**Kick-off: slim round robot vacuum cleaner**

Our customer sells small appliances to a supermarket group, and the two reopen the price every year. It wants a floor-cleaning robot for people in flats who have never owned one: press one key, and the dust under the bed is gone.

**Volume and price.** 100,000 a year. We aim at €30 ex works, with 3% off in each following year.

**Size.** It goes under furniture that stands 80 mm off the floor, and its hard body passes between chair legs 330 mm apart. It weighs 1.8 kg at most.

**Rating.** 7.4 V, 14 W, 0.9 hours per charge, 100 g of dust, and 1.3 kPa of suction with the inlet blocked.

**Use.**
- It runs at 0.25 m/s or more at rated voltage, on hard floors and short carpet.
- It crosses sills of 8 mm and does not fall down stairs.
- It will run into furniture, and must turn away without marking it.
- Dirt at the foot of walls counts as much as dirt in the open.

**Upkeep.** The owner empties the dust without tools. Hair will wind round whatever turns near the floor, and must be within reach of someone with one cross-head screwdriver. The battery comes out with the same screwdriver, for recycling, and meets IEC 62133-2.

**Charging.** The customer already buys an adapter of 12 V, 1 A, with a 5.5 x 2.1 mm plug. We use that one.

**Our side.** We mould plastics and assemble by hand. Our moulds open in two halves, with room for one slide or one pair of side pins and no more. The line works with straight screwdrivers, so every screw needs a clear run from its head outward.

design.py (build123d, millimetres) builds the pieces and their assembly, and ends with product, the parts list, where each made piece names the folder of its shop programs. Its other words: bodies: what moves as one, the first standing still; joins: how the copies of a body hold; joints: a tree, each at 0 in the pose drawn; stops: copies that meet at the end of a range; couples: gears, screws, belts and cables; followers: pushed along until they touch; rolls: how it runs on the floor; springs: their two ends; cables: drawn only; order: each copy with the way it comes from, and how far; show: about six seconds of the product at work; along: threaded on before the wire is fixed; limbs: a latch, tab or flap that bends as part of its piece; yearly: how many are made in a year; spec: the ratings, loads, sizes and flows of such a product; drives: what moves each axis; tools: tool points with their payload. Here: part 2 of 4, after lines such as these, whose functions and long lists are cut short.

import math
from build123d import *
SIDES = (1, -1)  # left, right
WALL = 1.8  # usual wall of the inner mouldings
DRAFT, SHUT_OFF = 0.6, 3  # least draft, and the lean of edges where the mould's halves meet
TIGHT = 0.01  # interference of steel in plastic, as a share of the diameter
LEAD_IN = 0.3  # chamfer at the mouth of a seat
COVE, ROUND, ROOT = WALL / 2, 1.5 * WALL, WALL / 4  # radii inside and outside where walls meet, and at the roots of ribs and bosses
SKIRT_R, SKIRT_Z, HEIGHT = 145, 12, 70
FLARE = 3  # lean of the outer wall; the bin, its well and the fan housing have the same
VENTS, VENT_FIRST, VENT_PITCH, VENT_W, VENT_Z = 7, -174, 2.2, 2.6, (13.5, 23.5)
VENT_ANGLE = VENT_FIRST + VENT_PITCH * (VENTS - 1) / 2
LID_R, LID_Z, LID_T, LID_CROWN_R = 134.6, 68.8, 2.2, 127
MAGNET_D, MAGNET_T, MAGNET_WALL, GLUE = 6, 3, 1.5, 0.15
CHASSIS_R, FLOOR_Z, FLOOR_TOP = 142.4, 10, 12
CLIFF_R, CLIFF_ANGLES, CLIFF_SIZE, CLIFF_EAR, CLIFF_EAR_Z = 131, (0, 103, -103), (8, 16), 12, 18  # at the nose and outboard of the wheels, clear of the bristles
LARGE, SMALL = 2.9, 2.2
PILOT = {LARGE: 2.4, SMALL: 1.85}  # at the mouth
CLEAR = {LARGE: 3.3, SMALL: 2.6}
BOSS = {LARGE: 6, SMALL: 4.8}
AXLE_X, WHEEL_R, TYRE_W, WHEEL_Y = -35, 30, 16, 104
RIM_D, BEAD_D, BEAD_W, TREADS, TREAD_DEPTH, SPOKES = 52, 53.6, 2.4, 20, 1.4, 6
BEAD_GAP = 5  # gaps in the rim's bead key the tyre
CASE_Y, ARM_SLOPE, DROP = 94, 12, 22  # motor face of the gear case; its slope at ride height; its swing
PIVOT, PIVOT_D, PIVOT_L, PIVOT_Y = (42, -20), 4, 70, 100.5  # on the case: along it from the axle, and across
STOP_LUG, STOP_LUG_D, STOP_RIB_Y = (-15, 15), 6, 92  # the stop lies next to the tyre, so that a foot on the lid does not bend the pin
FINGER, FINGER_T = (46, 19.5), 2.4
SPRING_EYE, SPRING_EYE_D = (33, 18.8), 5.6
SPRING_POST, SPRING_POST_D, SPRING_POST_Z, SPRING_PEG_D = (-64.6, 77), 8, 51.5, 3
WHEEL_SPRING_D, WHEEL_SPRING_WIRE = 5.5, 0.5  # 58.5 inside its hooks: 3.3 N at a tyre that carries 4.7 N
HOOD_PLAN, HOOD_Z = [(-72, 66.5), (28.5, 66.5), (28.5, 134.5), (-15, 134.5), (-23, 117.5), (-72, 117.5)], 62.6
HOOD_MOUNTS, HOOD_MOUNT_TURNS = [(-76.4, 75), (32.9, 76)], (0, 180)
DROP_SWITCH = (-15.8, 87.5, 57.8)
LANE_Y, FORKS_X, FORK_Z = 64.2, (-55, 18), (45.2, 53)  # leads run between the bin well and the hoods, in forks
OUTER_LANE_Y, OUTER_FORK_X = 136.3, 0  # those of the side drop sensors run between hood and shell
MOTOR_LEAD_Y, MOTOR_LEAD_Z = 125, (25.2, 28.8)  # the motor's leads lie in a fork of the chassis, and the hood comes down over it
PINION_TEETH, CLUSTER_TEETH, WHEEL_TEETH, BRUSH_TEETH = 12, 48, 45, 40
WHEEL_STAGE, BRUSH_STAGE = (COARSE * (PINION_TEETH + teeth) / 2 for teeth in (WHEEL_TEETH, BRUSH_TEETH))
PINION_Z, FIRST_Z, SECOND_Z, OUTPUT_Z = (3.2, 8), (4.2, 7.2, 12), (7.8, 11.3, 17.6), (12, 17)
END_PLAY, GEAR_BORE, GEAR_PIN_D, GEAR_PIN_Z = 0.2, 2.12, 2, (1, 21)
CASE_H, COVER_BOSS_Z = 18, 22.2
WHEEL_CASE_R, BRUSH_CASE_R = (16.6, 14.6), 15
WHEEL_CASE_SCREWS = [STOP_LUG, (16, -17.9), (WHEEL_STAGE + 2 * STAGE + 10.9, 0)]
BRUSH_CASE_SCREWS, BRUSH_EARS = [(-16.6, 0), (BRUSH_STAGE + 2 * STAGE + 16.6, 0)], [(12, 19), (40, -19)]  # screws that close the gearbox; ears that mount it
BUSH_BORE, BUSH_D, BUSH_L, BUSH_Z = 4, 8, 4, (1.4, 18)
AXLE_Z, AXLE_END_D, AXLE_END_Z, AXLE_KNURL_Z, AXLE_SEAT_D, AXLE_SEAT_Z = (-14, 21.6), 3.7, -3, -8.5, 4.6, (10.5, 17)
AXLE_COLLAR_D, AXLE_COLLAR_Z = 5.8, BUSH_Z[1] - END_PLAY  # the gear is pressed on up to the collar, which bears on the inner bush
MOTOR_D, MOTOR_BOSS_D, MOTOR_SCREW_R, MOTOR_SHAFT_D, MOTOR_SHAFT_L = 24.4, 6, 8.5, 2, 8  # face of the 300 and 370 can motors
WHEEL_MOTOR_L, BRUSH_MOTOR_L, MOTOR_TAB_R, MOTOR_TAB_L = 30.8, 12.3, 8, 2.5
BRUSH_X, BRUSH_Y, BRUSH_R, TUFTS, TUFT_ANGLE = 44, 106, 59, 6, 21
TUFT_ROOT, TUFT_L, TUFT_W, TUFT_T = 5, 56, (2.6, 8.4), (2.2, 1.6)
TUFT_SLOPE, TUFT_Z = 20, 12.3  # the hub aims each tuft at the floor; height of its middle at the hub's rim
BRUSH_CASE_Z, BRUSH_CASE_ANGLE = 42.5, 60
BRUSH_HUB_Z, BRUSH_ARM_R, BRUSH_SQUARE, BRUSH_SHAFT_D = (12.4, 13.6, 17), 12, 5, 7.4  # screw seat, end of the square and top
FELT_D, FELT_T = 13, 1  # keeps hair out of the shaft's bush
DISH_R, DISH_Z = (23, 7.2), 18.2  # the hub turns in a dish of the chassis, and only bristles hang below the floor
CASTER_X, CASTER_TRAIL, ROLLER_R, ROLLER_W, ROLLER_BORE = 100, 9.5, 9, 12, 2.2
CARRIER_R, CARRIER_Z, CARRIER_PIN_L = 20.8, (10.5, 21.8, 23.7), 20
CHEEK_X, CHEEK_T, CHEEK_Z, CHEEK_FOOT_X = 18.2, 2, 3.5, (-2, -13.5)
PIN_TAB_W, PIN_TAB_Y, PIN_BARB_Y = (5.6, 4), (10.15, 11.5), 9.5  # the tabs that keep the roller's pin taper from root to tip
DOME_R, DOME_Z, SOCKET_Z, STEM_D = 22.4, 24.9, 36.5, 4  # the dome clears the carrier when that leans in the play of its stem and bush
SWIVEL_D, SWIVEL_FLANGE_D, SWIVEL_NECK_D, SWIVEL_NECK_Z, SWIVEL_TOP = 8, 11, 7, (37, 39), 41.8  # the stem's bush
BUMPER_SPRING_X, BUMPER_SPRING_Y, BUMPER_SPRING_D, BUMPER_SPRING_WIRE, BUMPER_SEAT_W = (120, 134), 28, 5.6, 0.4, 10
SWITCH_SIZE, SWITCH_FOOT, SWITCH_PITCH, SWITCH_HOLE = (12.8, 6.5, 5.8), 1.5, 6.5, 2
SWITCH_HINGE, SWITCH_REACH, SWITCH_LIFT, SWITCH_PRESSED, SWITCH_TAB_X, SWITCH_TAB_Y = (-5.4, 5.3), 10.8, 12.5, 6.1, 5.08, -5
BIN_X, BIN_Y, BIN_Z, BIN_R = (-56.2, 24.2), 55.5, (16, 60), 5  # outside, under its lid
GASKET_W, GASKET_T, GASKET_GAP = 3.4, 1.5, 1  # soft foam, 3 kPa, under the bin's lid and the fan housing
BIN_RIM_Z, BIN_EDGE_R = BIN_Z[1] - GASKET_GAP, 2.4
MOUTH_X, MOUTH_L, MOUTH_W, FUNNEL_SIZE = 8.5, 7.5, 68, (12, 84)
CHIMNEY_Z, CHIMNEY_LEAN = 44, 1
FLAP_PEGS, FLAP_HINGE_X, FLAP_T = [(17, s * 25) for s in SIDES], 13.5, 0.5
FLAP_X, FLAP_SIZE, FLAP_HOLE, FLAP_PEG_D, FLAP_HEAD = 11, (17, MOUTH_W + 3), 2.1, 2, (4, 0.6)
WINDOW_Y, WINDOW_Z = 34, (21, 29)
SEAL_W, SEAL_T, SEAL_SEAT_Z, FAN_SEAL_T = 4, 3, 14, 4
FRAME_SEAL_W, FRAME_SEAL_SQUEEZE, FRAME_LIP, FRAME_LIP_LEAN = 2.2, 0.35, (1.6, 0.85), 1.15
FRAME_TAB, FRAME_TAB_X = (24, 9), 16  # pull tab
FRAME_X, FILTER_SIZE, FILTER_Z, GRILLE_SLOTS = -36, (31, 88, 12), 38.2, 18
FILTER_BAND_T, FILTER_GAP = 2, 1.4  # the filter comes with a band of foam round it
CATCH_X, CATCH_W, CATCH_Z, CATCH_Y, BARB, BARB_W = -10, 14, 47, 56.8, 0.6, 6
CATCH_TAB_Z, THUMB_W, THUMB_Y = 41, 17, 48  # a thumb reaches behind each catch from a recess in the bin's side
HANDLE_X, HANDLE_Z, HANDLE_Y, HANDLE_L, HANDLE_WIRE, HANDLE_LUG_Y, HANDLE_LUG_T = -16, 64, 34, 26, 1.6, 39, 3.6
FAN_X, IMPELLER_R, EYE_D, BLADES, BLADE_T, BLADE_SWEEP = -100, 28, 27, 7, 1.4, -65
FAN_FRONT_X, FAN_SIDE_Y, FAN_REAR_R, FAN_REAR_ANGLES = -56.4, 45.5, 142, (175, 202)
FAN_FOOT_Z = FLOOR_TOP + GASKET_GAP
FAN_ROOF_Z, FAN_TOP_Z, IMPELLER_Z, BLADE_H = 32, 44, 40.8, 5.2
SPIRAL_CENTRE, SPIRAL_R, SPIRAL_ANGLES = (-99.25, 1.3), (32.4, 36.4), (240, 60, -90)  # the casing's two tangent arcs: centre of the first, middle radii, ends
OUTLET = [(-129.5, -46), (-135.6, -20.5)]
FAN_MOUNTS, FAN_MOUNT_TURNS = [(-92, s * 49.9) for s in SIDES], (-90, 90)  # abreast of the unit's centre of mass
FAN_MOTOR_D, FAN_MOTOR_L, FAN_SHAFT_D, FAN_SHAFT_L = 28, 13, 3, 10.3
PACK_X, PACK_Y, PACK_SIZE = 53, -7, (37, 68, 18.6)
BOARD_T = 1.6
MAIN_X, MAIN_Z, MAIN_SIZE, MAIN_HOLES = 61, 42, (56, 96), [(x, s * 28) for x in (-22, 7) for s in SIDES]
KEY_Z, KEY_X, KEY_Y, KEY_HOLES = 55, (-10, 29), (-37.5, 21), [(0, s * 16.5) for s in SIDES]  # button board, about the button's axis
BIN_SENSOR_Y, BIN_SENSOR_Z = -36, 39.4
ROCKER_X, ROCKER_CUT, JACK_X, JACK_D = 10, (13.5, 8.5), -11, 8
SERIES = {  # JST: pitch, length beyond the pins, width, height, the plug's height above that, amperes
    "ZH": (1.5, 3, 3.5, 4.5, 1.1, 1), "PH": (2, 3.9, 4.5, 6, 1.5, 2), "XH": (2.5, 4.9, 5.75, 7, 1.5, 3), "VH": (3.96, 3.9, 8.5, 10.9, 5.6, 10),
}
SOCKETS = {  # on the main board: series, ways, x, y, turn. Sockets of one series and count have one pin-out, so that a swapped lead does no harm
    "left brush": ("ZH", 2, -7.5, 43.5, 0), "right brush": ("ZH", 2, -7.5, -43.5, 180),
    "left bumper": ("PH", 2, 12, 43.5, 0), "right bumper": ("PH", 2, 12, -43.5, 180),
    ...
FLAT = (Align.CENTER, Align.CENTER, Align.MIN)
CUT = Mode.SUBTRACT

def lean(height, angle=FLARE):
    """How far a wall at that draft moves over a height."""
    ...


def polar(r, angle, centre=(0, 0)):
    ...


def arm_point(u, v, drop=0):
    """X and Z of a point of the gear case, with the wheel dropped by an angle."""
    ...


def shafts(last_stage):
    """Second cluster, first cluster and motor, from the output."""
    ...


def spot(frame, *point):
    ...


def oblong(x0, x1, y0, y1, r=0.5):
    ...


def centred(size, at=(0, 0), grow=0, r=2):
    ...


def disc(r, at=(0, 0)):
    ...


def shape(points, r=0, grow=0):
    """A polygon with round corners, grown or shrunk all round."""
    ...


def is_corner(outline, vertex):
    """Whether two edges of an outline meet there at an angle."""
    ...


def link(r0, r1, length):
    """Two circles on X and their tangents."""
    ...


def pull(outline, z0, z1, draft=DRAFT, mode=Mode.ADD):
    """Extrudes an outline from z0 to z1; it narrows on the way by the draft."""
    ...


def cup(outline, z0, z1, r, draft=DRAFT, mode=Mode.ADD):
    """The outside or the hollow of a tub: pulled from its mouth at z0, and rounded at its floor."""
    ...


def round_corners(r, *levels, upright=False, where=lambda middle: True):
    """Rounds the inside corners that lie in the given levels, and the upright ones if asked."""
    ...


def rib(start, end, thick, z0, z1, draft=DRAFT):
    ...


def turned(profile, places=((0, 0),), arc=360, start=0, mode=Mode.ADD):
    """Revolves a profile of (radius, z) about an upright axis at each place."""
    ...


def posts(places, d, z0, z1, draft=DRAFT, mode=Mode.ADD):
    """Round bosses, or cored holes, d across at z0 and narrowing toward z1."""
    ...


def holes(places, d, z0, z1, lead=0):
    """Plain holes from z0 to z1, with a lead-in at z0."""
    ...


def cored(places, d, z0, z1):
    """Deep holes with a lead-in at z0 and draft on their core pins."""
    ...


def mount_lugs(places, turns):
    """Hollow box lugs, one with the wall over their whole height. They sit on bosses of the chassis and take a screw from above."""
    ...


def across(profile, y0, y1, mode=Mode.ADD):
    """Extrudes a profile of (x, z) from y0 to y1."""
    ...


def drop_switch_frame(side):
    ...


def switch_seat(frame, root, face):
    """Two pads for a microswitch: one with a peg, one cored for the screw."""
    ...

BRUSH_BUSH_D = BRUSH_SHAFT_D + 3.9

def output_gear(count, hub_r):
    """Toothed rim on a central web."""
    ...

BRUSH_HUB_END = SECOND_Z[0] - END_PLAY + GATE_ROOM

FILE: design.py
def make_brush_gear():
    """The floor of its bore bears on the pin's end, and so keeps the gated hub clear of the case."""
    shoulder, end = BRUSH_CASE_Z - BRUSH_HUB_Z[2] - 0.4, BRUSH_CASE_Z - BRUSH_HUB_Z[1]
    with BuildPart() as gear:
        output_gear(BRUSH_TEETH, 4.2)
        posts([(0, 0)], 5.4, OUTPUT_Z[0], BRUSH_HUB_END)
        posts([(0, 0)], 8.4, OUTPUT_Z[1], CASE_H - END_PLAY)
        posts([(0, 0)], BRUSH_SHAFT_D, CASE_H - END_PLAY, shoulder, 0.5)
        pull(Rot(0, 0, TUFT_ANGLE) * centred((BRUSH_SQUARE, BRUSH_SQUARE), r=0.5), shoulder, end)
        holes([(0, 0)], GEAR_BORE, BRUSH_HUB_END, GEAR_PIN_Z[1] + END_PLAY, LEAD_IN)
        cored([(0, 0)], PILOT[SMALL], end, end - 6.2)
    return gear.part


# Gear cases

def gear_tub(radii, last_stage, screw_d, edge):
    """The open case: the motor seats on its floor, and the cluster gears' pins stand in two bosses."""
    second, first, motor = shafts(last_stage)
    cup(link(*radii, motor[0]), CASE_H, 0, edge)
    cup(link(*(r - 1.6 for r in radii), motor[0]), CASE_H, WALL, COVE, mode=CUT)
    holes([motor], MOTOR_BOSS_D + 0.15, 0, WALL, LEAD_IN)
    holes([(motor[0], s * MOTOR_SCREW_R) for s in SIDES], screw_d + 0.4, 0, WALL)
    gear_pin_bosses([first], FIRST_Z[0])
    gear_pin_bosses([second], SECOND_Z[0])


def gear_pin_bosses(places, gear_z):
    posts(places, 4.6, WALL, gear_z - END_PLAY)
    holes(places, GEAR_PIN_D * (1 - TIGHT), gear_z - END_PLAY, GEAR_PIN_Z[0], LEAD_IN)


def gear_lid(radii, last_stage, screws):
    """The flat cover; the gear pins enter it and so set it to the case."""
    second, first, motor = shafts(last_stage)
    pull(link(*radii, motor[0]), CASE_H, CASE_H + WALL, 0)
    posts(screws, BOSS[SMALL] + 0.6, CASE_H, CASE_H + WALL, 0)
    posts([first, second], 4.8, CASE_H + WALL, COVER_BOSS_Z)
    for place, gear_z in ((first, FIRST_Z[2]), (second, SECOND_Z[2])):
        posts([place], 4.6, CASE_H, gear_z + END_PLAY)
        cored([place], GEAR_PIN_D + 0.06 + 2 * lean(GEAR_PIN_Z[1] - gear_z, DRAFT), gear_z + END_PLAY, GEAR_PIN_Z[1] + 0.2)


def toward_axle(point, r):
    return tuple(Vector(*point).normalized() * r)[:2]


def make_left_gear_case():
    lug, ear, inner = WHEEL_CASE_SCREWS
    with BuildPart() as case:
        gear_tub(WHEEL_CASE_R, WHEEL_STAGE, 3, COVE)
        posts([(0, 0)], BUSH_D + 4, WALL, BUSH_Z[0] + BUSH_L, 1)
        holes([(0, 0)], BUSH_D - 0.08, BUSH_Z[0] + BUSH_L, BUSH_Z[0], 1)
        holes([(0, 0)], BUSH_BORE + 1, 0, BUSH_Z[0])
        # pivot tube, stop lug, switch finger and spring eye
        posts([PIVOT], PIVOT_D + 4, CASE_H, 0)
        rib(PIVOT, (PIVOT[0], 0.2 - WHEEL_CASE_R[1] - 0.4), 2.2, CASE_H, 0)
        holes([PIVOT], PIVOT_D * (1 - TIGHT), CASE_H, 0)
        for end, land in ((0, CASE_H / 2 - 1.5), (CASE_H, CASE_H / 2 + 1.5)):  # it grips the pin in the middle
            cored([PIVOT], PIVOT_D + 0.14, end, land)
        posts([lug], STOP_LUG_D, CASE_H, 0)
        rib(lug, toward_axle(lug, WHEEL_CASE_R[0] + 0.2), 3, CASE_H, 0)
        rib(FINGER, (FINGER[0], WHEEL_CASE_R[1] + 0.2), FINGER_T, CASE_H, 0)
        pull(oblong(SPRING_EYE[0] - SPRING_EYE_D / 2, FINGER[0], WHEEL_CASE_R[1] - 0.5, SPRING_EYE[1] + SPRING_EYE_D / 2, 1), CASE_H, CASE_H - 2, 0)
        holes([SPRING_EYE], 2, CASE_H, CASE_H - 2)
        # cover screws
        posts([ear], BOSS[SMALL], CASE_H, CASE_H - 9)
        posts([inner], BOSS[SMALL] + 0.6, WALL, CASE_H, 1)
        cored(WHEEL_CASE_SCREWS, PILOT[SMALL], CASE_H, CASE_H - 9)
        posts([lug, inner], 2.2, 0, CASE_H - 10.5, mode=CUT)
    return case.part


def make_left_gear_cover():
    with BuildPart() as cover:
        gear_lid(WHEEL_CASE_R, WHEEL_STAGE, WHEEL_CASE_SCREWS[:2])
        pull(shape([toward_axle((STOP_LUG[0] + s * 2.5, STOP_LUG[1] + s * 2.5), r) for s, r in ((1, 15), (1, 20), (-1, 20), (-1, 15))]), CASE_H, CASE_H + WALL, 0)
        posts([(0, 0)], BUSH_D + 3.6, CASE_H + WALL, BUSH_Z[1] + BUSH_L + 1.2)
        holes([(0, 0)], BUSH_D - 0.08, CASE_H, BUSH_Z[1] + BUSH_L, 1)
        holes(WHEEL_CASE_SCREWS, CLEAR[SMALL], CASE_H, CASE_H + WALL)
    return cover.part


def other_hand(part):
    with BuildPart() as mirrored:
        add(part)
        mirror(about=Plane.XZ, mode=Mode.REPLACE)
    return mirrored.part


def make_right_gear_case():
    return other_hand(make_left_gear_case())


def make_right_gear_cover():
    return other_hand(make_left_gear_cover())


def make_brush_case():
    with BuildPart() as case:
        gear_tub((BRUSH_CASE_R, BRUSH_CASE_R), BRUSH_STAGE, 2, ROUND)
        gear_pin_bosses([(0, 0)], SECOND_Z[0])
        posts(BRUSH_CASE_SCREWS, BOSS[SMALL] + 0.2, CASE_H, CASE_H - 8, 1)
        round_corners(ROOT, WALL, upright=True)
        cored(BRUSH_CASE_SCREWS, PILOT[SMALL], CASE_H, CASE_H - 8)
    return case.part


def make_brush_plate():
    with BuildPart() as plate:
        gear_lid((BRUSH_CASE_R, BRUSH_CASE_R), BRUSH_STAGE, BRUSH_CASE_SCREWS)
        for x, y in BRUSH_EARS:
            rib((x, y), (x, math.copysign(BRUSH_CASE_R - 3, y)), BOSS[SMALL] + 1.2, CASE_H, CASE_H + WALL, 0)
        posts([(0, 0)], BRUSH_BUSH_D, CASE_H + WALL, BRUSH_CASE_Z - DISH_Z)  # the shaft's bush, and the pilot in the chassis
        posts([(0, 0)], BRUSH_SHAFT_D + 0.22, CASE_H, BRUSH_CASE_Z - DISH_Z, 0.5, CUT)
        holes(BRUSH_CASE_SCREWS + BRUSH_EARS, CLEAR[SMALL], CASE_H, CASE_H + WALL)
    return plate.part


# Wheels

AXLE_TIP_R = AXLE_END_D / 2 - lean(AXLE_KNURL_Z - AXLE_Z[0], 1)  # the tip tapers like the hub's cored bore
AXLE_PROFILE = [(0, AXLE_Z[0]), (AXLE_TIP_R - LEAD_IN, AXLE_Z[0]), (AXLE_TIP_R, AXLE_Z[0] + LEAD_IN), (AXLE_END_D / 2, AXLE_KNURL_Z), (AXLE_END_D / 2, AXLE_END_Z), (BUSH_BORE / 2 - 0.02, AXLE_END_Z + 0.6),
                (BUSH_BORE / 2 - 0.02, AXLE_SEAT_Z[0]), (AXLE_SEAT_D / 2, AXLE_SEAT_Z[0] + 0.6), (AXLE_SEAT_D / 2, AXLE_SEAT_Z[1]), (AXLE_COLLAR_D / 2, AXLE_SEAT_Z[1]),
                (AXLE_COLLAR_D / 2, AXLE_COLLAR_Z), (BUSH_BORE / 2 - 0.02, AXLE_COLLAR_Z), (BUSH_BORE / 2 - 0.02, AXLE_Z[1] - LEAD_IN), (BUSH_BORE / 2 - LEAD_IN, AXLE_Z[1]), (0, AXLE_Z[1])]


def make_axle():
    with BuildPart() as axle:  # knurled at the wheel's end and at the gear's seat
        turned(AXLE_PROFILE)
    return axle.part


def bead_gaps(r, width):
    with BuildSketch() as gaps:
        with PolarLocations(RIM_D / 2, SPOKES, start_angle=180 / SPOKES):
            Rectangle(BEAD_D - RIM_D + 0.4, width)
        Circle(r, mode=CUT)
    return gaps.sketch


def pin_profile(d, z0, z1, edge=0.2):
    return [(0, z0), (d / 2 - edge, z0), (d / 2, z0 + edge), (d / 2, z1 - edge), (d / 2 - edge, z1), (0, z1)]


def make_pivot_pin():
    with BuildPart() as pin:  # knurled where the gear case grips it
        turned(pin_profile(PIVOT_D, 0, PIVOT_L, LEAD_IN))
    return pin.part


def make_wheel_hub():
    half, r, web, face = TYRE_W / 2 - 0.5, RIM_D / 2, WALL / 2, WHEEL_Y - CASE_Y
    with BuildPart() as hub:
        turned([(0, web), (r - 2.1, web), (r - 1.7, half), (r - lean(half - BEAD_W / 2, 1), half), (r, BEAD_W / 2), (BEAD_D / 2, BEAD_W / 2), (BEAD_D / 2, 0), (0, 0)])
        posts([(0, 0)], 8.2, web, half - 1.5, 1.5)
        round_corners(COVE, web)
        for k in range(SPOKES):
            rib(polar(3, 360 * k / SPOKES), polar(r - 1.2, 360 * k / SPOKES), 1.4, web, half - 2, 1.5)
        round_corners(ROOT, web, upright=True)
        mirror(about=Plane.XY)
        extrude(bead_gaps(RIM_D / 2, BEAD_GAP), BEAD_W / 2, both=True, mode=CUT)
        posts([(0, 0)], 8.2, web, face - 0.6, 1.5)
        holes([(0, 0)], AXLE_END_D * (1 - TIGHT), face + AXLE_END_Z, face + AXLE_KNURL_Z)
        posts([(0, 0)], AXLE_END_D * (1 - TIGHT), face + AXLE_KNURL_Z, face + AXLE_Z[0], 1, CUT)
        cored([(0, 0)], BUSH_BORE + 0.25, face - 0.6, face + AXLE_END_Z)
    return hub.part


def make_tyre():
    half, r, groove = TYRE_W / 2, RIM_D / 2 - 0.04, BEAD_W / 2 + 0.05
    edge_r = r - lean(half - groove, 1)
    with BuildPart() as tyre:
        turned([(edge_r, -half), (WHEEL_R - 0.8, -half), (WHEEL_R, 1.5 - half), (WHEEL_R, half - 1.5), (WHEEL_R - 0.8, half), (edge_r, half), (r, groove), (BEAD_D / 2, groove), (BEAD_D / 2, -groove), (r, -groove)])
        extrude(bead_gaps(r, BEAD_GAP - 0.1), groove, both=True)
        for s in SIDES:  # two staggered rows of tread
            with BuildSketch(Plane.XY.offset(s * 1.5)):
                with PolarLocations(WHEEL_R, TREADS, start_angle=s * 90 / TREADS):
                    Rectangle(2 * TREAD_DEPTH, 3.6)
            extrude(amount=s * half, mode=CUT)
    return tyre.part


def hood_plan(grow=0):
    return shape(HOOD_PLAN, 4 + grow, grow)


def hood_lead_way(mode):
    """A gap in the roof's edge that passes the drop switch's plug."""
    pull(oblong(DROP_SWITCH[0] - 17, DROP_SWITCH[0] - 9, HOOD_PLAN[0][1] - 2, CASE_Y + 1, 1), HOOD_Z + 1, HOOD_Z - 4, 3, mode)


def hood_front_notches(mode):
    """Open to the lower edge: over the fork with the motor's leads, and over the brush's dish."""
    pull(centred((7, 6.6), (HOOD_PLAN[1][0] - 0.8, MOTOR_LEAD_Y), r=1.2), FLOOR_TOP - 0.5, MOTOR_LEAD_Z[1] + 0.2, SHUT_OFF, mode)
    turned([(0, FLOOR_TOP - 0.5), (DISH_R[0] + 1.5, FLOOR_TOP - 0.5), (DISH_R[1] + 0.5, DISH_Z + FLOOR_TOP - FLOOR_Z), (0, DISH_Z + FLOOR_TOP - FLOOR_Z)], [(BRUSH_X, BRUSH_Y)], mode=mode)


def hood_pin_notches(mode):
    x, z = arm_point(*PIVOT)
    r = PIVOT_D / 2 + 0.1
    for y in (HOOD_PLAN[0][1], HOOD_PLAN[2][1]):
        with BuildSketch(Plane.XZ.offset(-y)) as notch:
            with BuildLine():
                ThreePointArc((x - r, z), (x, z + r), (x + r, z))
                Polyline((x + r, z), (x + r + 0.5, FLOOR_TOP - 0.5), (x - r - 0.5, FLOOR_TOP - 0.5), (x - r, z))
            make_face()
        extrude(notch.sketch, 2.5, both=True, mode=mode)


def make_left_hood():
    roof = HOOD_Z - 1.6
    stop_x, stop_z = arm_point(*STOP_LUG)
    with BuildPart() as hood:
        cup(hood_plan(), FLOOR_TOP, HOOD_Z, ROUND)
        cup(hood_plan(-1.6), FLOOR_TOP, roof, COVE, mode=CUT)
        mount_lugs(HOOD_MOUNTS, HOOD_MOUNT_TURNS)
        hood_lead_way(CUT)
        hood_front_notches(CUT)
        hood_pin_notches(CUT)
        lug_r = STOP_LUG_D / 2 - lean(CASE_H - (CASE_Y - STOP_RIB_Y) - 1, DRAFT)
        rib((stop_x - 4, STOP_RIB_Y), (stop_x + 4, STOP_RIB_Y), 2, roof, stop_z + lug_r + 0.02)  # the stop at ride height
        switch_seat(drop_switch_frame(1), roof, DROP_SWITCH[2])
        forks = [(x, LANE_Y, LANE_Y - 2.7, HOOD_PLAN[0][1] + 1.4) for x in FORKS_X] + [(OUTER_FORK_X, OUTER_LANE_Y, HOOD_PLAN[2][1] - 1.4, OUTER_LANE_Y + 2.7)]
        for x, lane, *ends in forks:
            pull(oblong(x - 1.2, x + 1.2, *ends), FLOOR_TOP, FORK_Z[1])
        round_corners(ROOT, roof, upright=True)
        for x, lane, *_ in forks:
            pull(centred((4, 1.8), (x, lane), r=0.3), FORK_Z[1], FORK_Z[0], mode=CUT)
    return hood.part


def make_right_hood():
    return other_hand(make_left_hood())


def coil(d, wire, length):
    with BuildPart() as spring:
        turned([(d / 2 - wire, 0), (d / 2, 0), (d / 2, length), (d / 2 - wire, length)])
    return spring.part


WHEEL_SPRING_X = (SPRING_POST[0] + SPRING_PEG_D / 2, arm_point(*SPRING_EYE)[0] - SPRING_EYE_D / 2 - 0.1)  # from peg to eye; the hooks reach 4.9 further
WHEEL_SPRING_Z = arm_point(*SPRING_EYE)[1]


def make_wheel_spring():
    return coil(WHEEL_SPRING_D, WHEEL_SPRING_WIRE, WHEEL_SPRING_X[1] - WHEEL_SPRING_X[0])


def make_bumper_spring():
    return coil(BUMPER_SPRING_D, BUMPER_SPRING_WIRE, BUMPER_SPRING_X[1] - BUMPER_SPRING_X[0])


# Side brushes and caster

def tuft_frame():
    """Origin in the middle of a tuft at the hub's rim, X outward and down along it."""
    return Pos(BRUSH_ARM_R, 0, TUFT_Z) * Rot(0, TUFT_SLOPE, 0)


TUFT_GRIP = (BRUSH_ARM_R - TUFT_ROOT) / math.cos(math.radians(TUFT_SLOPE))  # its length in the hub


def make_tuft():
    """Straight nylon bristles, fused at the root. Free, their tips would hang 6 lower; the floor bends them up, and so they press on it."""
    (root, tip), (thick, thin), along = (w / 2 for w in TUFT_W), TUFT_T, polar(1, -TUFT_SLOPE)
    corner = lambda u, v: spot(tuft_frame(), u, 0, v * thick / 2)[::2]
    with BuildPart() as tuft:
        with BuildSketch(Plane.XZ):
            with BuildLine():
                Polyline(corner(0, -1), corner(-TUFT_GRIP, -1), corner(-TUFT_GRIP, 1), corner(0, 1))
                TangentArc(corner(0, 1), (BRUSH_R, thin), tangent=along)
                Line((BRUSH_R, thin), (BRUSH_R, 0))
                TangentArc(corner(0, -1), (BRUSH_R, 0), tangent=along)
            make_face()
        extrude(amount=tip, both=True)
        fan = [(0, root), (BRUSH_ARM_R + 1, root), (BRUSH_R + 0.5, tip)]
        pull(shape(fan + [(x, -y) for x, y in fan[::-1]]), -1, 2 * TUFT_Z, 0, Mode.INTERSECT)
        for k in (-3, -1, 1, 3):  # partings between the strands
            pull(shape([(BRUSH_R - 26, k * tip / 10), (BRUSH_R + 1, k * tip / 5 - 0.2), (BRUSH_R + 1, k * tip / 5 + 0.2)]), -1, 2 * TUFT_Z, 0, CUT)
    return tuft.part


def tuft_z(r):
    """Height of a straight tuft's middle."""
    return TUFT_Z + lean(BRUSH_ARM_R - r, TUFT_SLOPE)


def make_brush_hub():
    seat, end, top = BRUSH_HUB_Z
    web = BRUSH_ARM_R - 2
    with BuildPart() as hub:
        turned([(0, seat), (4.8, seat), (4.9, tuft_z(4.9) - 1.1), (web, tuft_z(web) - 1.1), (web, tuft_z(web) + 1.1), (4.9, tuft_z(4.9) + 1.1), (4.85, top), (0, top)])
        for k in range(TUFTS):  # sleeves, moulded round the tufts' roots
            for way in SIDES:
                arm = [(r, tuft_z(r), half) for r, half in ((3.6, 2.4), (BRUSH_ARM_R, 2.4))]
                sections = [Face(Wire.make_polygon([(r - (0.15 if rise else 0), s * (half - lean(rise, 3)), z + way * rise) for s in SIDES for r, z, half in arm[::s]])) for rise in (0, 2.2)]
                add(Rot(0, 0, 360 * k / TUFTS) * loft(sections, ruled=True, mode=Mode.PRIVATE))
        split(bisect_by=Plane.XY.offset(top), keep=Keep.BOTTOM)
        pull(centred((BRUSH_SQUARE, BRUSH_SQUARE), grow=0.08, r=0.3), top, end, mode=CUT)  # the square carries the torque, and the screw none
        holes([(0, 0)], CLEAR[SMALL], seat, end)
        with PolarLocations(0, TUFTS), Locations(tuft_frame()):
            Box(2 * TUFT_GRIP, TUFT_W[0], TUFT_T[0], mode=CUT)
    return hub.part


def make_felt_washer():
    with BuildPart() as washer:
        with BuildSketch():
            Circle(FELT_D / 2)
            Circle(BRUSH_SHAFT_D / 2 + 0.1, mode=CUT)
        extrude(amount=FELT_T)
    return washer.part


def pin_tab_window(side):
    """The mould reaches the barb of a tab through this window in the carrier's roof."""
    return oblong(-CASTER_TRAIL - PIN_TAB_W[0] / 2, -CASTER_TRAIL + PIN_TAB_W[0] / 2, side * (ROLLER_W / 2 + 0.4 + CHEEK_T), side * (PIN_TAB_Y[0] + 0.15), 0.2)


def make_caster_carrier():
    low, roof, top = CARRIER_Z
    pin_z, (inner, outer) = ROLLER_R - GEAR_PIN_D / 2, PIN_TAB_Y
    cheeks = [s * (ROLLER_W / 2 + 0.4 + CHEEK_T / 2) for s in SIDES]
    with BuildPart() as carrier:
        pull(disc(CARRIER_R), low, roof, 1)
        cup(disc(CARRIER_R - 1.6), low, roof - WALL, COVE, 1, CUT)
        for y in cheeks:  # beside the roller: from wall to wall in the cup, and on below its rim
            rib((-CARRIER_R, y), (CARRIER_R, y), CHEEK_T, roof - WALL, low)
        cup(disc(CARRIER_R), low, roof, ROUND, 1, Mode.INTERSECT)
        posts([(0, 0)], STEM_D + 4.4, roof, top)
        posts([(0, 0)], STEM_D + 4.4, roof - WALL, STEM_Z[0])
        round_corners(ROOT, roof - WALL, roof, upright=True)
        for y in cheeks:
            rib((CHEEK_T / 2 - CHEEK_X, y), (CHEEK_X - CHEEK_T / 2, y), CHEEK_T - 2 * lean(roof - WALL - low, DRAFT), low, CHEEK_Z)
        for s, foot in zip(SIDES, CHEEK_FOOT_X):  # ramped, to ride up a sill
            across([(foot, CHEEK_Z), (s * CHEEK_X, low - 0.2), (s * CHEEK_X, CHEEK_Z)], -CARRIER_R, CARRIER_R, CUT)
        with BuildSketch(Plane.XZ):  # the pin bears in two slots that are open below
            with BuildLine():
                x, r = -CASTER_TRAIL, GEAR_PIN_D / 2 + 0.03
                ThreePointArc((x - r, ROLLER_R), (x, ROLLER_R + r), (x + r, ROLLER_R))
                Polyline((x + r, ROLLER_R), (x + r + 0.3, CHEEK_Z), (x - r - 0.3, CHEEK_Z), (x - r, ROLLER_R))
            make_face()
        extrude(amount=inner, both=True, mode=CUT)
        for s in SIDES:  # springy tabs stand at the pin's ends, and their barbs under them
            pull(pin_tab_window(s), roof, roof - WALL - ROOT, 0, CUT)
            tab = [(inner + 0.15, roof - WALL), (inner, pin_z + 0.1), (PIN_BARB_Y, pin_z - 0.3), (PIN_BARB_Y, pin_z - 0.7), (inner + 0.3, pin_z - 2), (outer - 0.17, pin_z - 2), (outer, roof - WALL)]
            extrude(Plane.YZ.offset(x) * shape([(s * y, z) for y, z in tab]), PIN_TAB_W[0] / 2, both=True)
            for end in SIDES:
                root, tip = (x + end * wide / 2 for wide in PIN_TAB_W)
                across([(root, roof - WALL), (root, pin_z - 2), (tip, pin_z - 2)], s * (PIN_BARB_Y - 0.2), s * (outer + 0.2), CUT)
        holes([(0, 0)], STEM_D * (1 - TIGHT), STEM_Z[0], top, LEAD_IN)
    return carrier.part


def make_caster_bush():
    """The stem's long bearing and its thrust face. Its axis is X."""
    low, (neck_low, neck_top), r, neck = CARRIER_Z[2], SWIVEL_NECK_Z, SWIVEL_D / 2, SWIVEL_NECK_D / 2
    middle, bore = (low + SWIVEL_TOP) / 2, STEM_D / 2 + 0.06
    mouth = bore + lean(middle - low, DRAFT)
    with BuildPart() as bush:
        with BuildSketch():
            Polygon((low, mouth + LEAD_IN), (low, SWIVEL_FLANGE_D / 2 - 0.05), (DOME_Z, SWIVEL_FLANGE_D / 2), (DOME_Z, r), (neck_low, r), (neck_low + 0.4, neck), (neck_top - 0.7, neck), (neck_top - 0.1, r),
                    (neck_top + 0.6, r), (SWIVEL_TOP, neck - 0.2), (SWIVEL_TOP, mouth), (middle, bore), (low + LEAD_IN, mouth), align=None)
        revolve(axis=Axis.X)
    return bush.part


def make_caster_roller():
    half = ROLLER_W / 2
    with BuildPart() as roller:
        with BuildSketch(Plane.XZ):
            with BuildLine():
                ThreePointArc((ROLLER_R - 1.5, -half), (ROLLER_R, 0), (ROLLER_R - 1.5, half))
                Polyline(*[(r, s * z) for s in SIDES for r, z in [(ROLLER_R - 1.5, half), (ROLLER_R - 2.9, half), (ROLLER_R - 3.1, 1), (2.9, 1), (2.7, half), (ROLLER_BORE / 2, half)][::s]])
            make_face()
        revolve(axis=Axis.Z)
    return roller.part


STEM_Z = (2 * ROLLER_R, SWIVEL_TOP + 2.6)
STEM_GROOVE = (3.2, SWIVEL_TOP + 0.2, SWIVEL_TOP + 0.85)  # for an E-clip DIN 6799 3.2
STEM_PROFILE = [(0, STEM_Z[0] - 1), (3.2, STEM_Z[0] - 1), (3.2, STEM_Z[0]), (STEM_D / 2, STEM_Z[0]), (STEM_D / 2, STEM_Z[1] - LEAD_IN), (STEM_D / 2 - LEAD_IN, STEM_Z[1]), (0, STEM_Z[1])]


def make_caster_stem():
    d, low, top = STEM_GROOVE
    with BuildPart() as stem:
        turned(STEM_PROFILE)
        turned([(d / 2, low), (STEM_D, low), (STEM_D, top), (d / 2, top)], mode=CUT)
    return stem.part


# Fan

def fan_plan(grow=0):
    """The housing's foot: square to the bin in front, following the shell behind."""
    front, side, r = FAN_FRONT_X + grow, FAN_SIDE_Y + grow, FAN_REAR_R + grow
    start, end = FAN_REAR_ANGLES[0] - grow / 2.5, FAN_REAR_ANGLES[1] + grow / 2.5
    with BuildSketch() as outline:
        with BuildLine():
            Polyline(polar(r, end), (FAN_X, -side), (front, -side), (front, side), (FAN_X, side), (FAN_X - 26 - grow * 0.7, side * 0.75), polar(r, start))
            ThreePointArc(polar(r, start), polar(r, (start + end) / 2), polar(r, end))
        make_face()
        fillet(outline.vertices(), 4 + grow)
    return outline.sketch


SPIRAL = list(zip((SPIRAL_CENTRE, polar(SPIRAL_R[0] - SPIRAL_R[1], SPIRAL_ANGLES[1], SPIRAL_CENTRE)), SPIRAL_R))


def spiral_points():
    """Tongue, meeting of the two arcs, and start of the outlet."""
    (small, r0), (large, r1) = SPIRAL
    return polar(r0, SPIRAL_ANGLES[0], small), polar(r0, SPIRAL_ANGLES[1], small), polar(r1, SPIRAL_ANGLES[2], large)


def fan_screws():
    (small, r0), (large, r1) = SPIRAL
    return [polar(r0 + 2.1, 135, small), polar(r1 + 2.1, 45, large), polar(r1 + 2.1, -55, large), (OUTLET[0][0] + 9, OUTLET[0][1] + 0.2)]


def fan_window(mode):
    extrude(Plane.YZ.offset(FAN_FRONT_X + 1) * oblong(-WINDOW_Y, WINDOW_Y, *WINDOW_Z, 2), -5, taper=1, mode=mode)


def fan_exhaust_gap(mode):
    pull(Rot(0, 0, VENT_ANGLE) * centred((9, VENTS * math.radians(VENT_PITCH) * SKIRT_R), (FAN_REAR_R - 1.5, 0), r=1), FLOOR_TOP - 0.5, VENT_Z[1] + 2, SHUT_OFF, mode)


def spiral_plan(grow, r, bosses=()):
    """The casing's inside or outside, grown from the middle of its wall."""
    (tongue, meeting, mouth), ((small, r0), (large, r1)) = spiral_points(), SPIRAL
    with BuildSketch() as outline:
        with BuildLine():
            Polyline(tongue, *OUTLET[::-1], mouth)
            ThreePointArc(mouth, polar(r1, 0, large), meeting)
            ThreePointArc(meeting, polar(r0, 180, small), tongue)
        make_face()
        fillet(outline.vertices().sort_by_distance(mouth)[0], 20)
        offset(amount=grow)
        for place in bosses:
            add(disc(BOSS[SMALL] / 2 + 0.15, place))
        fillet([v for v in outline.vertices() if is_corner(outline.sketch, v)], r)
    return outline.sketch


def make_fan_housing():
    under, front = FAN_ROOF_Z - WALL, lambda z: FAN_FRONT_X - lean(z - FLOOR_TOP)
    foot, seal_top, seal_y = FAN_ROOF_Z - ROUND - 0.3, WINDOW_Z[1] + SEAL_W + 2, WINDOW_Y + SEAL_W + 2
    with BuildPart() as upstand:  # behind the seal, flush with the front wall
        back = front(FAN_ROOF_Z) - 2
        across([(front(foot), foot), (front(seal_top), seal_top), (back + 0.15, seal_top), (back, FAN_ROOF_Z), (back - 1.5, FAN_ROOF_Z), (back - 1.5, under + 0.5), (back + 0.5, under + 0.5), (back + 1, foot)], -seal_y, seal_y)
        round_corners(COVE, FAN_ROOF_Z)
        pull(oblong(back - 5, back + 5, -seal_y, seal_y), foot, seal_top, FLARE, Mode.INTERSECT)
    with BuildPart() as housing:
        # a tub, upside down: the intake chamber in front, the exhaust chamber behind a partition
        pull(fan_plan(), FLOOR_TOP, FAN_ROOF_Z, FLARE)
        pull(fan_plan(-WALL), FLOOR_TOP, under, FLARE, CUT)
        corner = (FAN_X - 8, -21)
        rib((corner[0], -FAN_SIDE_Y - 0.5), corner, 1.6, under, FLOOR_TOP)
        rib(corner, polar(FAN_REAR_R - 2.05, 182.5), 1.6, under, FLOOR_TOP)
        cup(fan_plan(), FLOOR_TOP, FAN_ROOF_Z, ROUND, FLARE, Mode.INTERSECT)
        round_corners(COVE, under, upright=True)
        # the spiral casing on its roof
        pull(spiral_plan(WALL / 2, ROOT + 0.1, fan_screws()), FAN_ROOF_Z - 1, FAN_TOP_Z)
        cup(spiral_plan(lean(FAN_TOP_Z - FAN_ROOF_Z, DRAFT) - WALL / 2, COVE + 0.2), FAN_TOP_Z, FAN_ROOF_Z, COVE, mode=CUT)
        round_corners(ROOT, FAN_ROOF_Z)
        cored(fan_screws(), PILOT[SMALL], FAN_TOP_Z, FAN_ROOF_Z)
        add(upstand.part)
        fan_window(CUT)
        fan_exhaust_gap(CUT)
        mount_lugs(FAN_MOUNTS, FAN_MOUNT_TURNS)
        split(bisect_by=Plane.XY.offset(FAN_FOOT_Z))  # it stands on a gasket
        holes([(FAN_X, 0)], EYE_D, FAN_ROOF_Z, under)
        pull(shape([(FAN_X - 12, -29.9), (FAN_X - 33, -23.4), (FAN_X - 28, -43.4), (FAN_X - 12, -39.2)], 2), FAN_ROOF_Z + COVE, under - COVE, 0, CUT)
    return housing.part

def make_fan_cover():
    tongue, meeting, mouth = spiral_points()
    with BuildPart() as cover:
        with BuildSketch(Plane.XY.offset(FAN_TOP_Z)):
            with Locations(SPIRAL[1][0]):
                Circle(SPIRAL[1][1] + 1)
            add(shape([(FAN_X, -20), mouth, *OUTLET], 1, 1))
            with Locations(*fan_screws()):
                Circle(3)
        extrude(amount=WALL)
        holes([(FAN_X, 0)], MOTOR_BOSS_D + 2.15, FAN_TOP_Z + WALL, FAN_TOP_Z, LEAD_IN)
        holes([(FAN_X, s * MOTOR_SCREW_R) for s in SIDES], 2.4, FAN_TOP_Z, FAN_TOP_Z + WALL)
        holes(fan_screws(), CLEAR[SMALL], FAN_TOP_Z, FAN_TOP_Z + WALL)
    return cover.part


def blade_points():
    """Root, middle and tip of a backward-curved blade."""
    return polar(EYE_D / 2 + 0.5, 0), polar(IMPELLER_R - 7, 0.58 * BLADE_SWEEP), polar(IMPELLER_R - 0.9, BLADE_SWEEP)


def blade_studs():
    return [polar(IMPELLER_R - 7, 0.58 * BLADE_SWEEP + 360 * k / BLADES) for k in range(BLADES)]


def make_impeller():
    with BuildPart() as impeller:  # back plate at z = 0
        turned([(0, 0), (IMPELLER_R + 2, 0), (IMPELLER_R + 2, BLADE_T), (5, BLADE_T), (3.4, BLADE_T + 1.6), (3.2, 5.5), (0, 5.5)])
        with BuildSketch() as blade:
            SlotArc(Edge.make_three_point_arc(*blade_points()), BLADE_T + 0.2)
        for k in range(BLADES):
            pull(Rot(0, 0, 360 * k / BLADES) * blade.sketch, BLADE_T, BLADE_T + BLADE_H, 1.5)
        round_corners(BLADE_T / 2, BLADE_T)
        pull(disc(IMPELLER_R), 0, BLADE_T + BLADE_H, 0, Mode.INTERSECT)  # the rim, flush with the blades' tips
        posts(blade_studs(), 1.2, BLADE_T + BLADE_H, BLADE_T + BLADE_H + 1.1, 0)
        holes([(0, 0)], FAN_SHAFT_D * (1 - TIGHT), 0, 5.5, LEAD_IN)
    return impeller.part


def make_shroud():
    z, neck = BLADE_T + BLADE_H, EYE_D / 2 - 0.6
    with BuildPart() as shroud:
        turned([(neck - 0.4, z), (IMPELLER_R, z), (IMPELLER_R, z + 1.2), (neck, z + 1.2), (neck - 0.05, z + 3.6), (neck - 1.15, z + 3.6), (neck - 1.1, z + 0.8)])
        holes(blade_studs(), 1.35, z, z + 1.2)
    return shroud.part


def make_fan_seal():
    size = (WINDOW_Z[1] - WINDOW_Z[0], 2 * WINDOW_Y)
    with BuildPart() as seal:
        pull(centred(size, grow=SEAL_W), 0, FAN_SEAL_T, 0)
        pull(centred(size), 0, FAN_SEAL_T, 0, CUT)
    return seal.part


FAN_GASKET = [(FAN_FRONT_X + 0.7, -FAN_SIDE_Y - 0.6), (FAN_FRONT_X + 0.7, FAN_SIDE_Y + 0.6), (FAN_X, FAN_SIDE_Y + 0.6), (FAN_X - 26.4, 0.75 * FAN_SIDE_Y + 0.6),
              *[polar(FAN_REAR_R + 0.3, FAN_REAR_ANGLES[0] - 0.3 + 9.2 * k) for k in range(4)], (FAN_X, -FAN_SIDE_Y - 0.6)]


def make_fan_gasket():
    with BuildPart() as gasket:  # lines the floor of both chambers
        pull(shape(FAN_GASKET), 0, GASKET_T, 0)
    return gasket.part


def make_mouth_seal():
    with BuildPart() as seal:
        pull(centred((MOUTH_L, MOUTH_W), grow=SEAL_W), 0, SEAL_T, 0)
        pull(centred((MOUTH_L, MOUTH_W)), 0, SEAL_T, 0, CUT)
    return seal.part


PAD_SIZE, PAD_T = (28, 40), 2  # foam that holds the battery still


def make_battery_pad():
    with BuildPart() as pad:
        pull(centred(PAD_SIZE), 0, PAD_T, 0)
    return pad.part


# Bin

def bin_plan(grow=0):
    return oblong(BIN_X[0] - grow, BIN_X[1] + grow, -BIN_Y - grow, BIN_Y + grow, BIN_R + grow)


def chimney_plan(grow=0):
    return centred((MOUTH_L, MOUTH_W), (MOUTH_X, 0), grow)


def bin_window(mode):
    extrude(Plane.YZ.offset(BIN_X[0] - 1) * oblong(-WINDOW_Y, WINDOW_Y, *WINDOW_Z, 2), 6, taper=1, mode=mode)


BIN_MAGNET_X = BIN_X[1] - lean(BIN_Z[1] - BIN_SENSOR_Z) - MAGNET_T - 0.1  # its seat


def bin_recesses(grow, mode):
    """Open from below: a thumb's room under each catch, and the magnet's pocket, which lies outside the dirt."""
    low, rise = BIN_Z[0], lean(BIN_SENSOR_Z - BIN_Z[0])
    for s in SIDES:
        cup(oblong(CATCH_X - THUMB_W / 2 - grow, CATCH_X + THUMB_W / 2 + grow, s * (THUMB_Y - grow), s * (BIN_Y + 8), 1.7 + grow), low, CATCH_Z + grow, COVE + grow, 1, mode)
    half = MAGNET_D / 2 + 0.6 + rise + grow
    pull(oblong(BIN_MAGNET_X - rise - grow, BIN_X[1] + 8, BIN_SENSOR_Y - half, BIN_SENSOR_Y + half, 1.7 + grow / 2), low, BIN_SENSOR_Z + MAGNET_D / 2 + 0.1 + 0.8 * grow, FLARE, mode)


def make_bin(staked=True):
    low, rim = BIN_Z
    floor, (head_d, head_t) = low + WALL, FLAP_HEAD
    with BuildPart() as tub:
        pull(bin_plan(), rim, low, FLARE)
        cup(bin_plan(-WALL), rim, floor, COVE, FLARE, CUT)
        pull(chimney_plan(1.5), floor, CHIMNEY_Z, CHIMNEY_LEAN)
        for s in SIDES:
            # groove for the filter frame; its front rib reaches over the filter's box, so that the frame goes in one way only
            for x, y in ((FRAME_X - 1.1, BIN_Y - 6), (FRAME_X + WALL + 1.1, FILTER_SIZE[1] / 2 + 0.4)):
                rib((x, s * y), (x, s * BIN_Y), WALL, floor, rim - 3)
            y = s * (FILTER_SIZE[1] / 2 - 0.5)
            rib((BIN_X[0], y), (FRAME_X - FILTER_SIZE[2] - 1.2, y), WALL, floor, rim - 5)  # stands behind the filter's rim
        for x, y in FLAP_PEGS:
            rib((MOUTH_X + MOUTH_L / 2, y), (BIN_X[1], y), 3, floor, CHIMNEY_Z)
        bin_recesses(WALL, Mode.ADD)
        cup(bin_plan(), rim, low, BIN_EDGE_R, FLARE, Mode.INTERSECT)
        round_corners(ROOT, floor, upright=True)
        pull(chimney_plan(), low, CHIMNEY_Z, CHIMNEY_LEAN, CUT)
        # two pegs, staked hot over the flap
        posts(FLAP_PEGS, FLAP_PEG_D, CHIMNEY_Z, CHIMNEY_Z + FLAP_T + (0 if staked else head_t * (head_d / FLAP_PEG_D) ** 2), 0)
        if staked:
            posts(FLAP_PEGS, head_d, CHIMNEY_Z + FLAP_T, CHIMNEY_Z + FLAP_T + head_t, 0)
        for s in SIDES:  # ledges for the lid's catches
            pull(oblong(CATCH_X - CATCH_W / 2, CATCH_X + CATCH_W / 2, s * (BIN_Y - 1.2), s * CATCH_Y), rim, CATCH_Z)
        bin_recesses(0, CUT)
        bin_window(CUT)
        split(bisect_by=Plane.XY.offset(BIN_RIM_Z), keep=Keep.BOTTOM)  # room for the lid's gasket
    return tub.part


def barb_window(side, beyond, r):
    return oblong(CATCH_X - BARB_W / 2 - 0.9, CATCH_X + BARB_W / 2 + 0.9, side * (CATCH_Y - BARB - 0.9), side * (CATCH_Y + beyond), r)


def make_bin_lid():
    rim, top = BIN_Z[1], BIN_Z[1] + WALL
    with BuildPart() as lid:
        pull(bin_plan(1.4), rim - 3, top, 1)
        pull(bin_plan(0.2), rim - 3, rim, 1, CUT)
        for s in SIDES:
            # a catch on a springy arm that ends in a thumb tab, with a window over its barb
            x0, x1 = CATCH_X - CATCH_W / 2, CATCH_X + CATCH_W / 2
            pull(oblong(x0 - 1.5, x1 + 1.5, s * (BIN_Y + 0.1), s * (CATCH_Y + 2), 0.3), rim - 3, rim, 0, CUT)
            pull(oblong(x0, x1, s * BIN_Y, s * (CATCH_Y + 1.6), 0.3), rim, top, 0)
            pull(oblong(x0, x1, s * (CATCH_Y + 0.1), s * (CATCH_Y + 1.6), 0.3), rim, CATCH_TAB_Z, 0.5)
            barb = [(CATCH_Y + 0.3, CATCH_Z - 2.6), (CATCH_Y - BARB - 0.1, CATCH_Z - 0.7), (CATCH_Y - BARB - 0.1, CATCH_Z - 0.05), (CATCH_Y + 0.3, CATCH_Z - 0.05)]
            extrude(Plane.YZ.offset(CATCH_X) * shape([(s * y, z) for y, z in barb]), BARB_W / 2, both=True)
            pull(barb_window(s, 0.15, 0.1), top, rim, 0, CUT)
            pull(centred((6, HANDLE_LUG_T), (HANDLE_X, s * HANDLE_LUG_Y), r=0.8), top, LID_Z - LID_T - 0.1)  # the handle's lugs; the top lid holds the bin down by them
            rib((HANDLE_X + s * HANDLE_L - 2, 20), (HANDLE_X + s * HANDLE_L + 2, 20), 1.4, top, HANDLE_Z - HANDLE_WIRE / 2 - 0.02)  # it rests on these, clear of the lid for a finger
            rib((HANDLE_X + s * HANDLE_L - 2, -20), (HANDLE_X + s * HANDLE_L + 2, -20), 1.4, top, HANDLE_Z - HANDLE_WIRE / 2 - 0.02)
        with Locations(Location((HANDLE_X, 0, HANDLE_Z), (90, 0, 0))):
            Cylinder(HANDLE_WIRE / 2 + 0.1, 2 * BIN_Y, mode=CUT)
    return lid.part


BIN_GASKET_X, BIN_GASKET_Y = (BIN_X[0] - 0.1, BIN_X[1] + 0.1), BIN_Y + 0.1
BIN_GASKET_BAR = FRAME_X + (FRAME_LIP_LEAN + WALL) / 2
BIN_GASKET_HOLES = [(BIN_GASKET_X[0] + GASKET_W, BIN_GASKET_BAR - GASKET_W / 2), (BIN_GASKET_BAR + GASKET_W / 2, BIN_GASKET_X[1] - GASKET_W)]


def make_bin_gasket():
    with BuildPart() as gasket:  # lies on the bin's rim and, with its bar, on the filter frame
        pull(bin_plan(0.1), 0, GASKET_T, 0)
        for ends in BIN_GASKET_HOLES:
            pull(oblong(*ends, GASKET_W - BIN_GASKET_Y, BIN_GASKET_Y - GASKET_W, 1.5), 0, GASKET_T, 0, CUT)
    return gasket.part


HANDLE_BEND, HANDLE_END = 3.2, 8  # bend radius of the wire; length of its ends


def make_bin_handle():
    half = [(0, HANDLE_Y + HANDLE_END), (0, HANDLE_Y), (HANDLE_L, HANDLE_Y)]
    with BuildPart() as handle:
        with BuildLine() as path:
            FilletPolyline(*half, *[(x, -y) for x, y in half[::-1]], radius=HANDLE_BEND)
        with BuildSketch(Plane.XZ.offset(-half[0][1])):
            Circle(HANDLE_WIRE / 2)
        sweep(path=path.line)
    return handle.part


def make_flap():
    with BuildPart() as flap:
        pull(centred(FLAP_SIZE, (FLAP_X, 0)), CHIMNEY_Z, CHIMNEY_Z + FLAP_T, 0)
        holes(FLAP_PEGS, FLAP_HOLE, CHIMNEY_Z, CHIMNEY_Z + FLAP_T)
    return flap.part


def frame_plan(grow):
    """The bin's inside, where the filter frame stands across it."""
    low, top = BIN_Z[0] + WALL - FILTER_Z, BIN_RIM_Z - FRAME_SEAL_SQUEEZE - FILTER_Z
    edge = lambda x: BIN_Y - WALL - lean(BIN_Z[1] - FILTER_Z - x)
    with BuildSketch() as outline:
        add(shape([(low, -edge(low)), (top, -edge(top)), (top, edge(top)), (low, edge(low))], grow=grow))
        fillet(outline.vertices().group_by(Axis.X)[0], max(COVE + grow, 0.3))
        fillet(outline.vertices().group_by(Axis.X)[-1], 0.3)
    return outline.sketch


def make_frame_seal():
    tip, root, lip = FRAME_SEAL_SQUEEZE, FRAME_SEAL_SQUEEZE - FRAME_LIP[0], FRAME_LIP[1]
    level = lambda grow, z: Pos(0, 0, -z) * frame_plan(grow)
    with BuildPart() as seal:  # a thin slanted lip that folds, moulded on to the frame's edge; the air presses it to the wall
        loft([level(root, 0), level(tip, FRAME_LIP_LEAN), level(tip, WALL)], ruled=True)
        loft([level(root, lip), level(root + (WALL - lip) * FRAME_LIP[0] / FRAME_LIP_LEAN, WALL)], ruled=True, mode=CUT)
        pull(frame_plan(root), 0, -WALL, 0)
        pull(frame_plan(FRAME_SEAL_SQUEEZE - FRAME_SEAL_W), 0, -WALL, 0, CUT)
    return seal.part


def make_filter_frame():
    """The coarse grille, with a box behind it for the pleated filter. X is up, Z toward the fan."""
    high, wide, deep = FILTER_SIZE
    with BuildPart() as frame:
        pull(frame_plan(FRAME_SEAL_SQUEEZE - FRAME_SEAL_W), 0, -WALL, 0)
        pull(centred((high, wide), grow=FILTER_GAP + 1.45, r=0.3), 0, deep - 1)
        pull(centred((high, wide), grow=FILTER_GAP, r=0.3), deep - 1, 0, mode=CUT)
        with BuildSketch():
            with GridLocations(high / 2 - 1, (wide - 4) / GRILLE_SLOTS, 2, GRILLE_SLOTS):
                RectangleRounded(high / 2 - 3, 3, 0.8)
        extrude(amount=-WALL, mode=CUT)
        pull(centred((WALL, FRAME_TAB[0]), (FRAME_TAB_X, 0), r=0.6), -WALL, -WALL - FRAME_TAB[1])
    return frame.part


# Boards

def make_main_board():
    with BuildPart() as board:
        pull(centred(MAIN_SIZE), 0, BOARD_T, 0)
        holes(MAIN_HOLES, 2.7, 0, BOARD_T)
        series, _, x, y, _ = SOCKETS["battery"]
        holes([(x + k * SERIES[series][0], y - 0.55) for k in (-1, 0, 1)], 1.7, 0, BOARD_T)  # for the battery socket's posts
    return board.part


def make_button_board():
    with BuildPart() as board:
        pull(oblong(*KEY_X, *KEY_Y, 2), 0, BOARD_T, 0)
        holes(KEY_HOLES, 2.7, 0, BOARD_T)
    return board.part


# Bought parts

def can_motor(d, length, thread, boss_d=MOTOR_BOSS_D, shaft_d=MOTOR_SHAFT_D, tabs=((0, MOTOR_TAB_R), (0, -MOTOR_TAB_R))):
    """Face on z = 0, can below it."""
    with BuildPart() as motor:
        turned([(0, 1.2), (boss_d / 2, 1.2), (boss_d / 2, 0), (d / 2 - 0.7, 0), (d / 2, -0.7), (d / 2, 2.5 - length), (d / 2 - 0.5, 2.5 - length), (d / 2 - 0.5, -length), (3, -length), (3, -length - 1.2), (0, -length - 1.2)])
        holes([(0, 0)], shaft_d + 0.04, 1.2, -6)
        holes([(0, s * MOTOR_SCREW_R) for s in SIDES], thread, 0, -3)
        with Locations(*[(*tab, -length - MOTOR_TAB_L / 2) for tab in tabs]):
            Box(2.4, 0.4, MOTOR_TAB_L)
    return motor.part


def rod(d, z0, z1):
    with BuildPart() as pin:
        turned(pin_profile(d, z0, z1))
    return pin.part


def ring(bore, d, thick):
    with BuildPart() as washer:
        turned([(bore / 2, 0), (d / 2, 0), (d / 2, thick), (bore / 2, thick)])
    return washer.part


def screw(d, length, head_d, head_h, point):
    """Pan head with a cross recess; the head bears on z = 0."""
    with BuildPart() as part:
        turned([(0, -length), (d / 2 - point / 2, -length), (d / 2, point - length), (d / 2, 0), (head_d / 2, 0), (head_d / 2, head_h / 2), (head_d / 3, head_h), (0, head_h)])
        with Locations((0, 0, head_h)):
            for turn in (0, 90):
                Box(head_d / 2, d / 5, head_h, rotation=(0, 0, turn), mode=CUT)
    return part.part


def make_e_clip():
    with BuildPart() as clip:  # DIN 6799 3.2
        add(ring(STEM_GROOVE[0], 7, 0.6))
        pull(shape([(0, -1.35), (4, -2), (4, 2), (0, 1.35)]), 0, 0.6, 0, CUT)
    return clip.part


def make_bush():
    with BuildPart() as bush:
        add(ring(BUSH_BORE, BUSH_D, BUSH_L))
        chamfer(bush.edges().filter_by(GeomType.CIRCLE), 0.2)
    return bush.part


def make_switch_case():
    long, high, thick = SWITCH_SIZE
    with BuildPart() as case:
        pull(oblong(-long / 2, long / 2, -SWITCH_FOOT, high - SWITCH_FOOT, 0.4), 0, thick, 0)
        holes([(s * SWITCH_PITCH / 2, 0) for s in SIDES], SWITCH_HOLE, 0, thick)
        holes([SWITCH_HINGE], 1.3, thick / 2 - 1.7, thick / 2 + 1.7)
        with Locations(*[(k * SWITCH_TAB_X, (SWITCH_TAB_Y - SWITCH_FOOT) / 2, thick / 2) for k in (-1, 0, 1)]):
            Box(0.5, -SWITCH_TAB_Y - SWITCH_FOOT, 1.2)
    return case.part


def make_switch_lever():
    with BuildPart() as lever:
        with Locations(Location((*SWITCH_HINGE, SWITCH_SIZE[2] / 2), (0, 0, SWITCH_LIFT))):
            Cylinder(0.6, 3.2)
            with Locations((SWITCH_REACH / 2, 0, 0)):
                Box(SWITCH_REACH, 0.3, 3.2)
    return lever.part


def make_tact_body():
    with BuildPart() as body:
        Box(6, 6, 3.5, align=FLAT)
        holes([(0, 0)], 3.7, 3.5, 2.2)
        with GridLocations(7.5, 4.5, 2, 2):
            Box(1.5, 0.7, 0.3, align=FLAT)
    return body.part


ROCKER_TABS, ROCKER_DEPTH = (0, 5), 16.5


def make_rocker_housing():
    long, wide = ROCKER_CUT
    with BuildPart() as housing:
        pull(centred((15, 10.5), r=1), 0, 1.5, 0)
        pull(centred(ROCKER_CUT, grow=-0.15, r=0.45), 0, -10.5, 0)
        for s in SIDES:  # snap wedges
            across([(s * (long / 2 - 0.2), -2), (s * (long / 2 + 0.5), -2.05), (s * (long / 2 - 0.2), -6.8)], -1.8, 1.8)
        pull(centred((long - 2.3, wide - 1.7), r=0.3), 1.5, -4, 0, CUT)
        with Locations(Location((0, 0, 0.75), (90, 0, 0))):
            Cylinder(0.65, wide - 0.8, mode=CUT)
        with Locations(*[(x, 0, -ROCKER_DEPTH) for x in ROCKER_TABS]):
            Box(0.8, 2.8, 6, align=FLAT)
    return housing.part


def make_rocker():
    with BuildPart() as rocker:
        across([(-5.2, -0.9), (-5.3, 1.1), (0, 1.8), (4.8, 3.7), (5.3, 1.2), (4.6, -0.9)], -3.25, 3.25)
        with Locations(Location((0, 0, 0.75), (90, 0, 0))):
            Cylinder(0.6, ROCKER_CUT[1] - 0.9)
    return rocker.part


JACK_DEPTH = 13


def make_jack():
    with BuildPart() as jack:
        turned([(0, -9), (3.25, -9), (3.25, -8), (JACK_D / 2, -8), (JACK_D / 2, 0), (5, 0), (5, 2), (2.85, 2), (2.85, -7), (1, -7), (1, 0.5), (0, 0.5)])
        with Locations(*[(s * 2.2, 0, -JACK_DEPTH) for s in SIDES]):
            Box(0.4, 2, JACK_DEPTH - 9, align=FLAT)
    return jack.part


def make_jack_nut():
    with BuildPart() as nut:
        with BuildSketch():
            RegularPolygon(6.5, 6, major_radius=False)
            Circle(JACK_D / 2, mode=CUT)
        extrude(amount=4)
    return nut.part


CLIFF_TOP = 22


def make_cliff_sensor():
    with BuildPart() as sensor:
        pull(centred(CLIFF_SIZE, r=0.5), FLOOR_Z + 0.3, CLIFF_TOP, 0)
        pull(oblong(-2.8, 2.8, 0, CLIFF_EAR + 2.8, 2), CLIFF_EAR_Z, CLIFF_EAR_Z + BOARD_T, 0)
        holes([(0, CLIFF_EAR)], CLEAR[SMALL], CLIFF_EAR_Z, CLIFF_EAR_Z + BOARD_T)
        holes([(0, s * 3.5) for s in SIDES], 5, FLOOR_Z + 0.3, FLOOR_Z + 3)
    return sensor.part


def make_battery():
    wide, long, high = PACK_SIZE
    with BuildPart() as pack:  # two 18650 cells and their protection board in a sleeve
        with BuildSketch(Plane.XZ):
            with Locations((0, high / 2)):
                RectangleRounded(wide, high, high / 2 - 0.5)
        extrude(amount=long / 2, both=True)
    return pack.part


def make_filter():
    high, wide, deep = FILTER_SIZE
    pleats = 28
    with BuildPart() as cassette:
        pull(centred((high, wide), r=0.3), 0, deep, 0)
        pull(centred((high, wide), grow=-1, r=0.3), 0, deep, 0, CUT)
        folds = [((wide - 1.5) * (k / (2 * pleats) - 0.5), 0.5 + (deep - 2) * (k % 2)) for k in range(2 * pleats + 1)]
        extrude(Plane.YZ * shape(folds + [(y, z + 1) for y, z in folds[::-1]]), high / 2 - 0.5, both=True)
    return cassette.part


def make_filter_band():
    with BuildPart() as band:
        pull(centred(FILTER_SIZE[:2], grow=FILTER_BAND_T, r=0.3), 1, FILTER_SIZE[2] - 2, 0)
        pull(centred(FILTER_SIZE[:2], r=0.3), 1, FILTER_SIZE[2] - 2, 0, CUT)
    return band.part
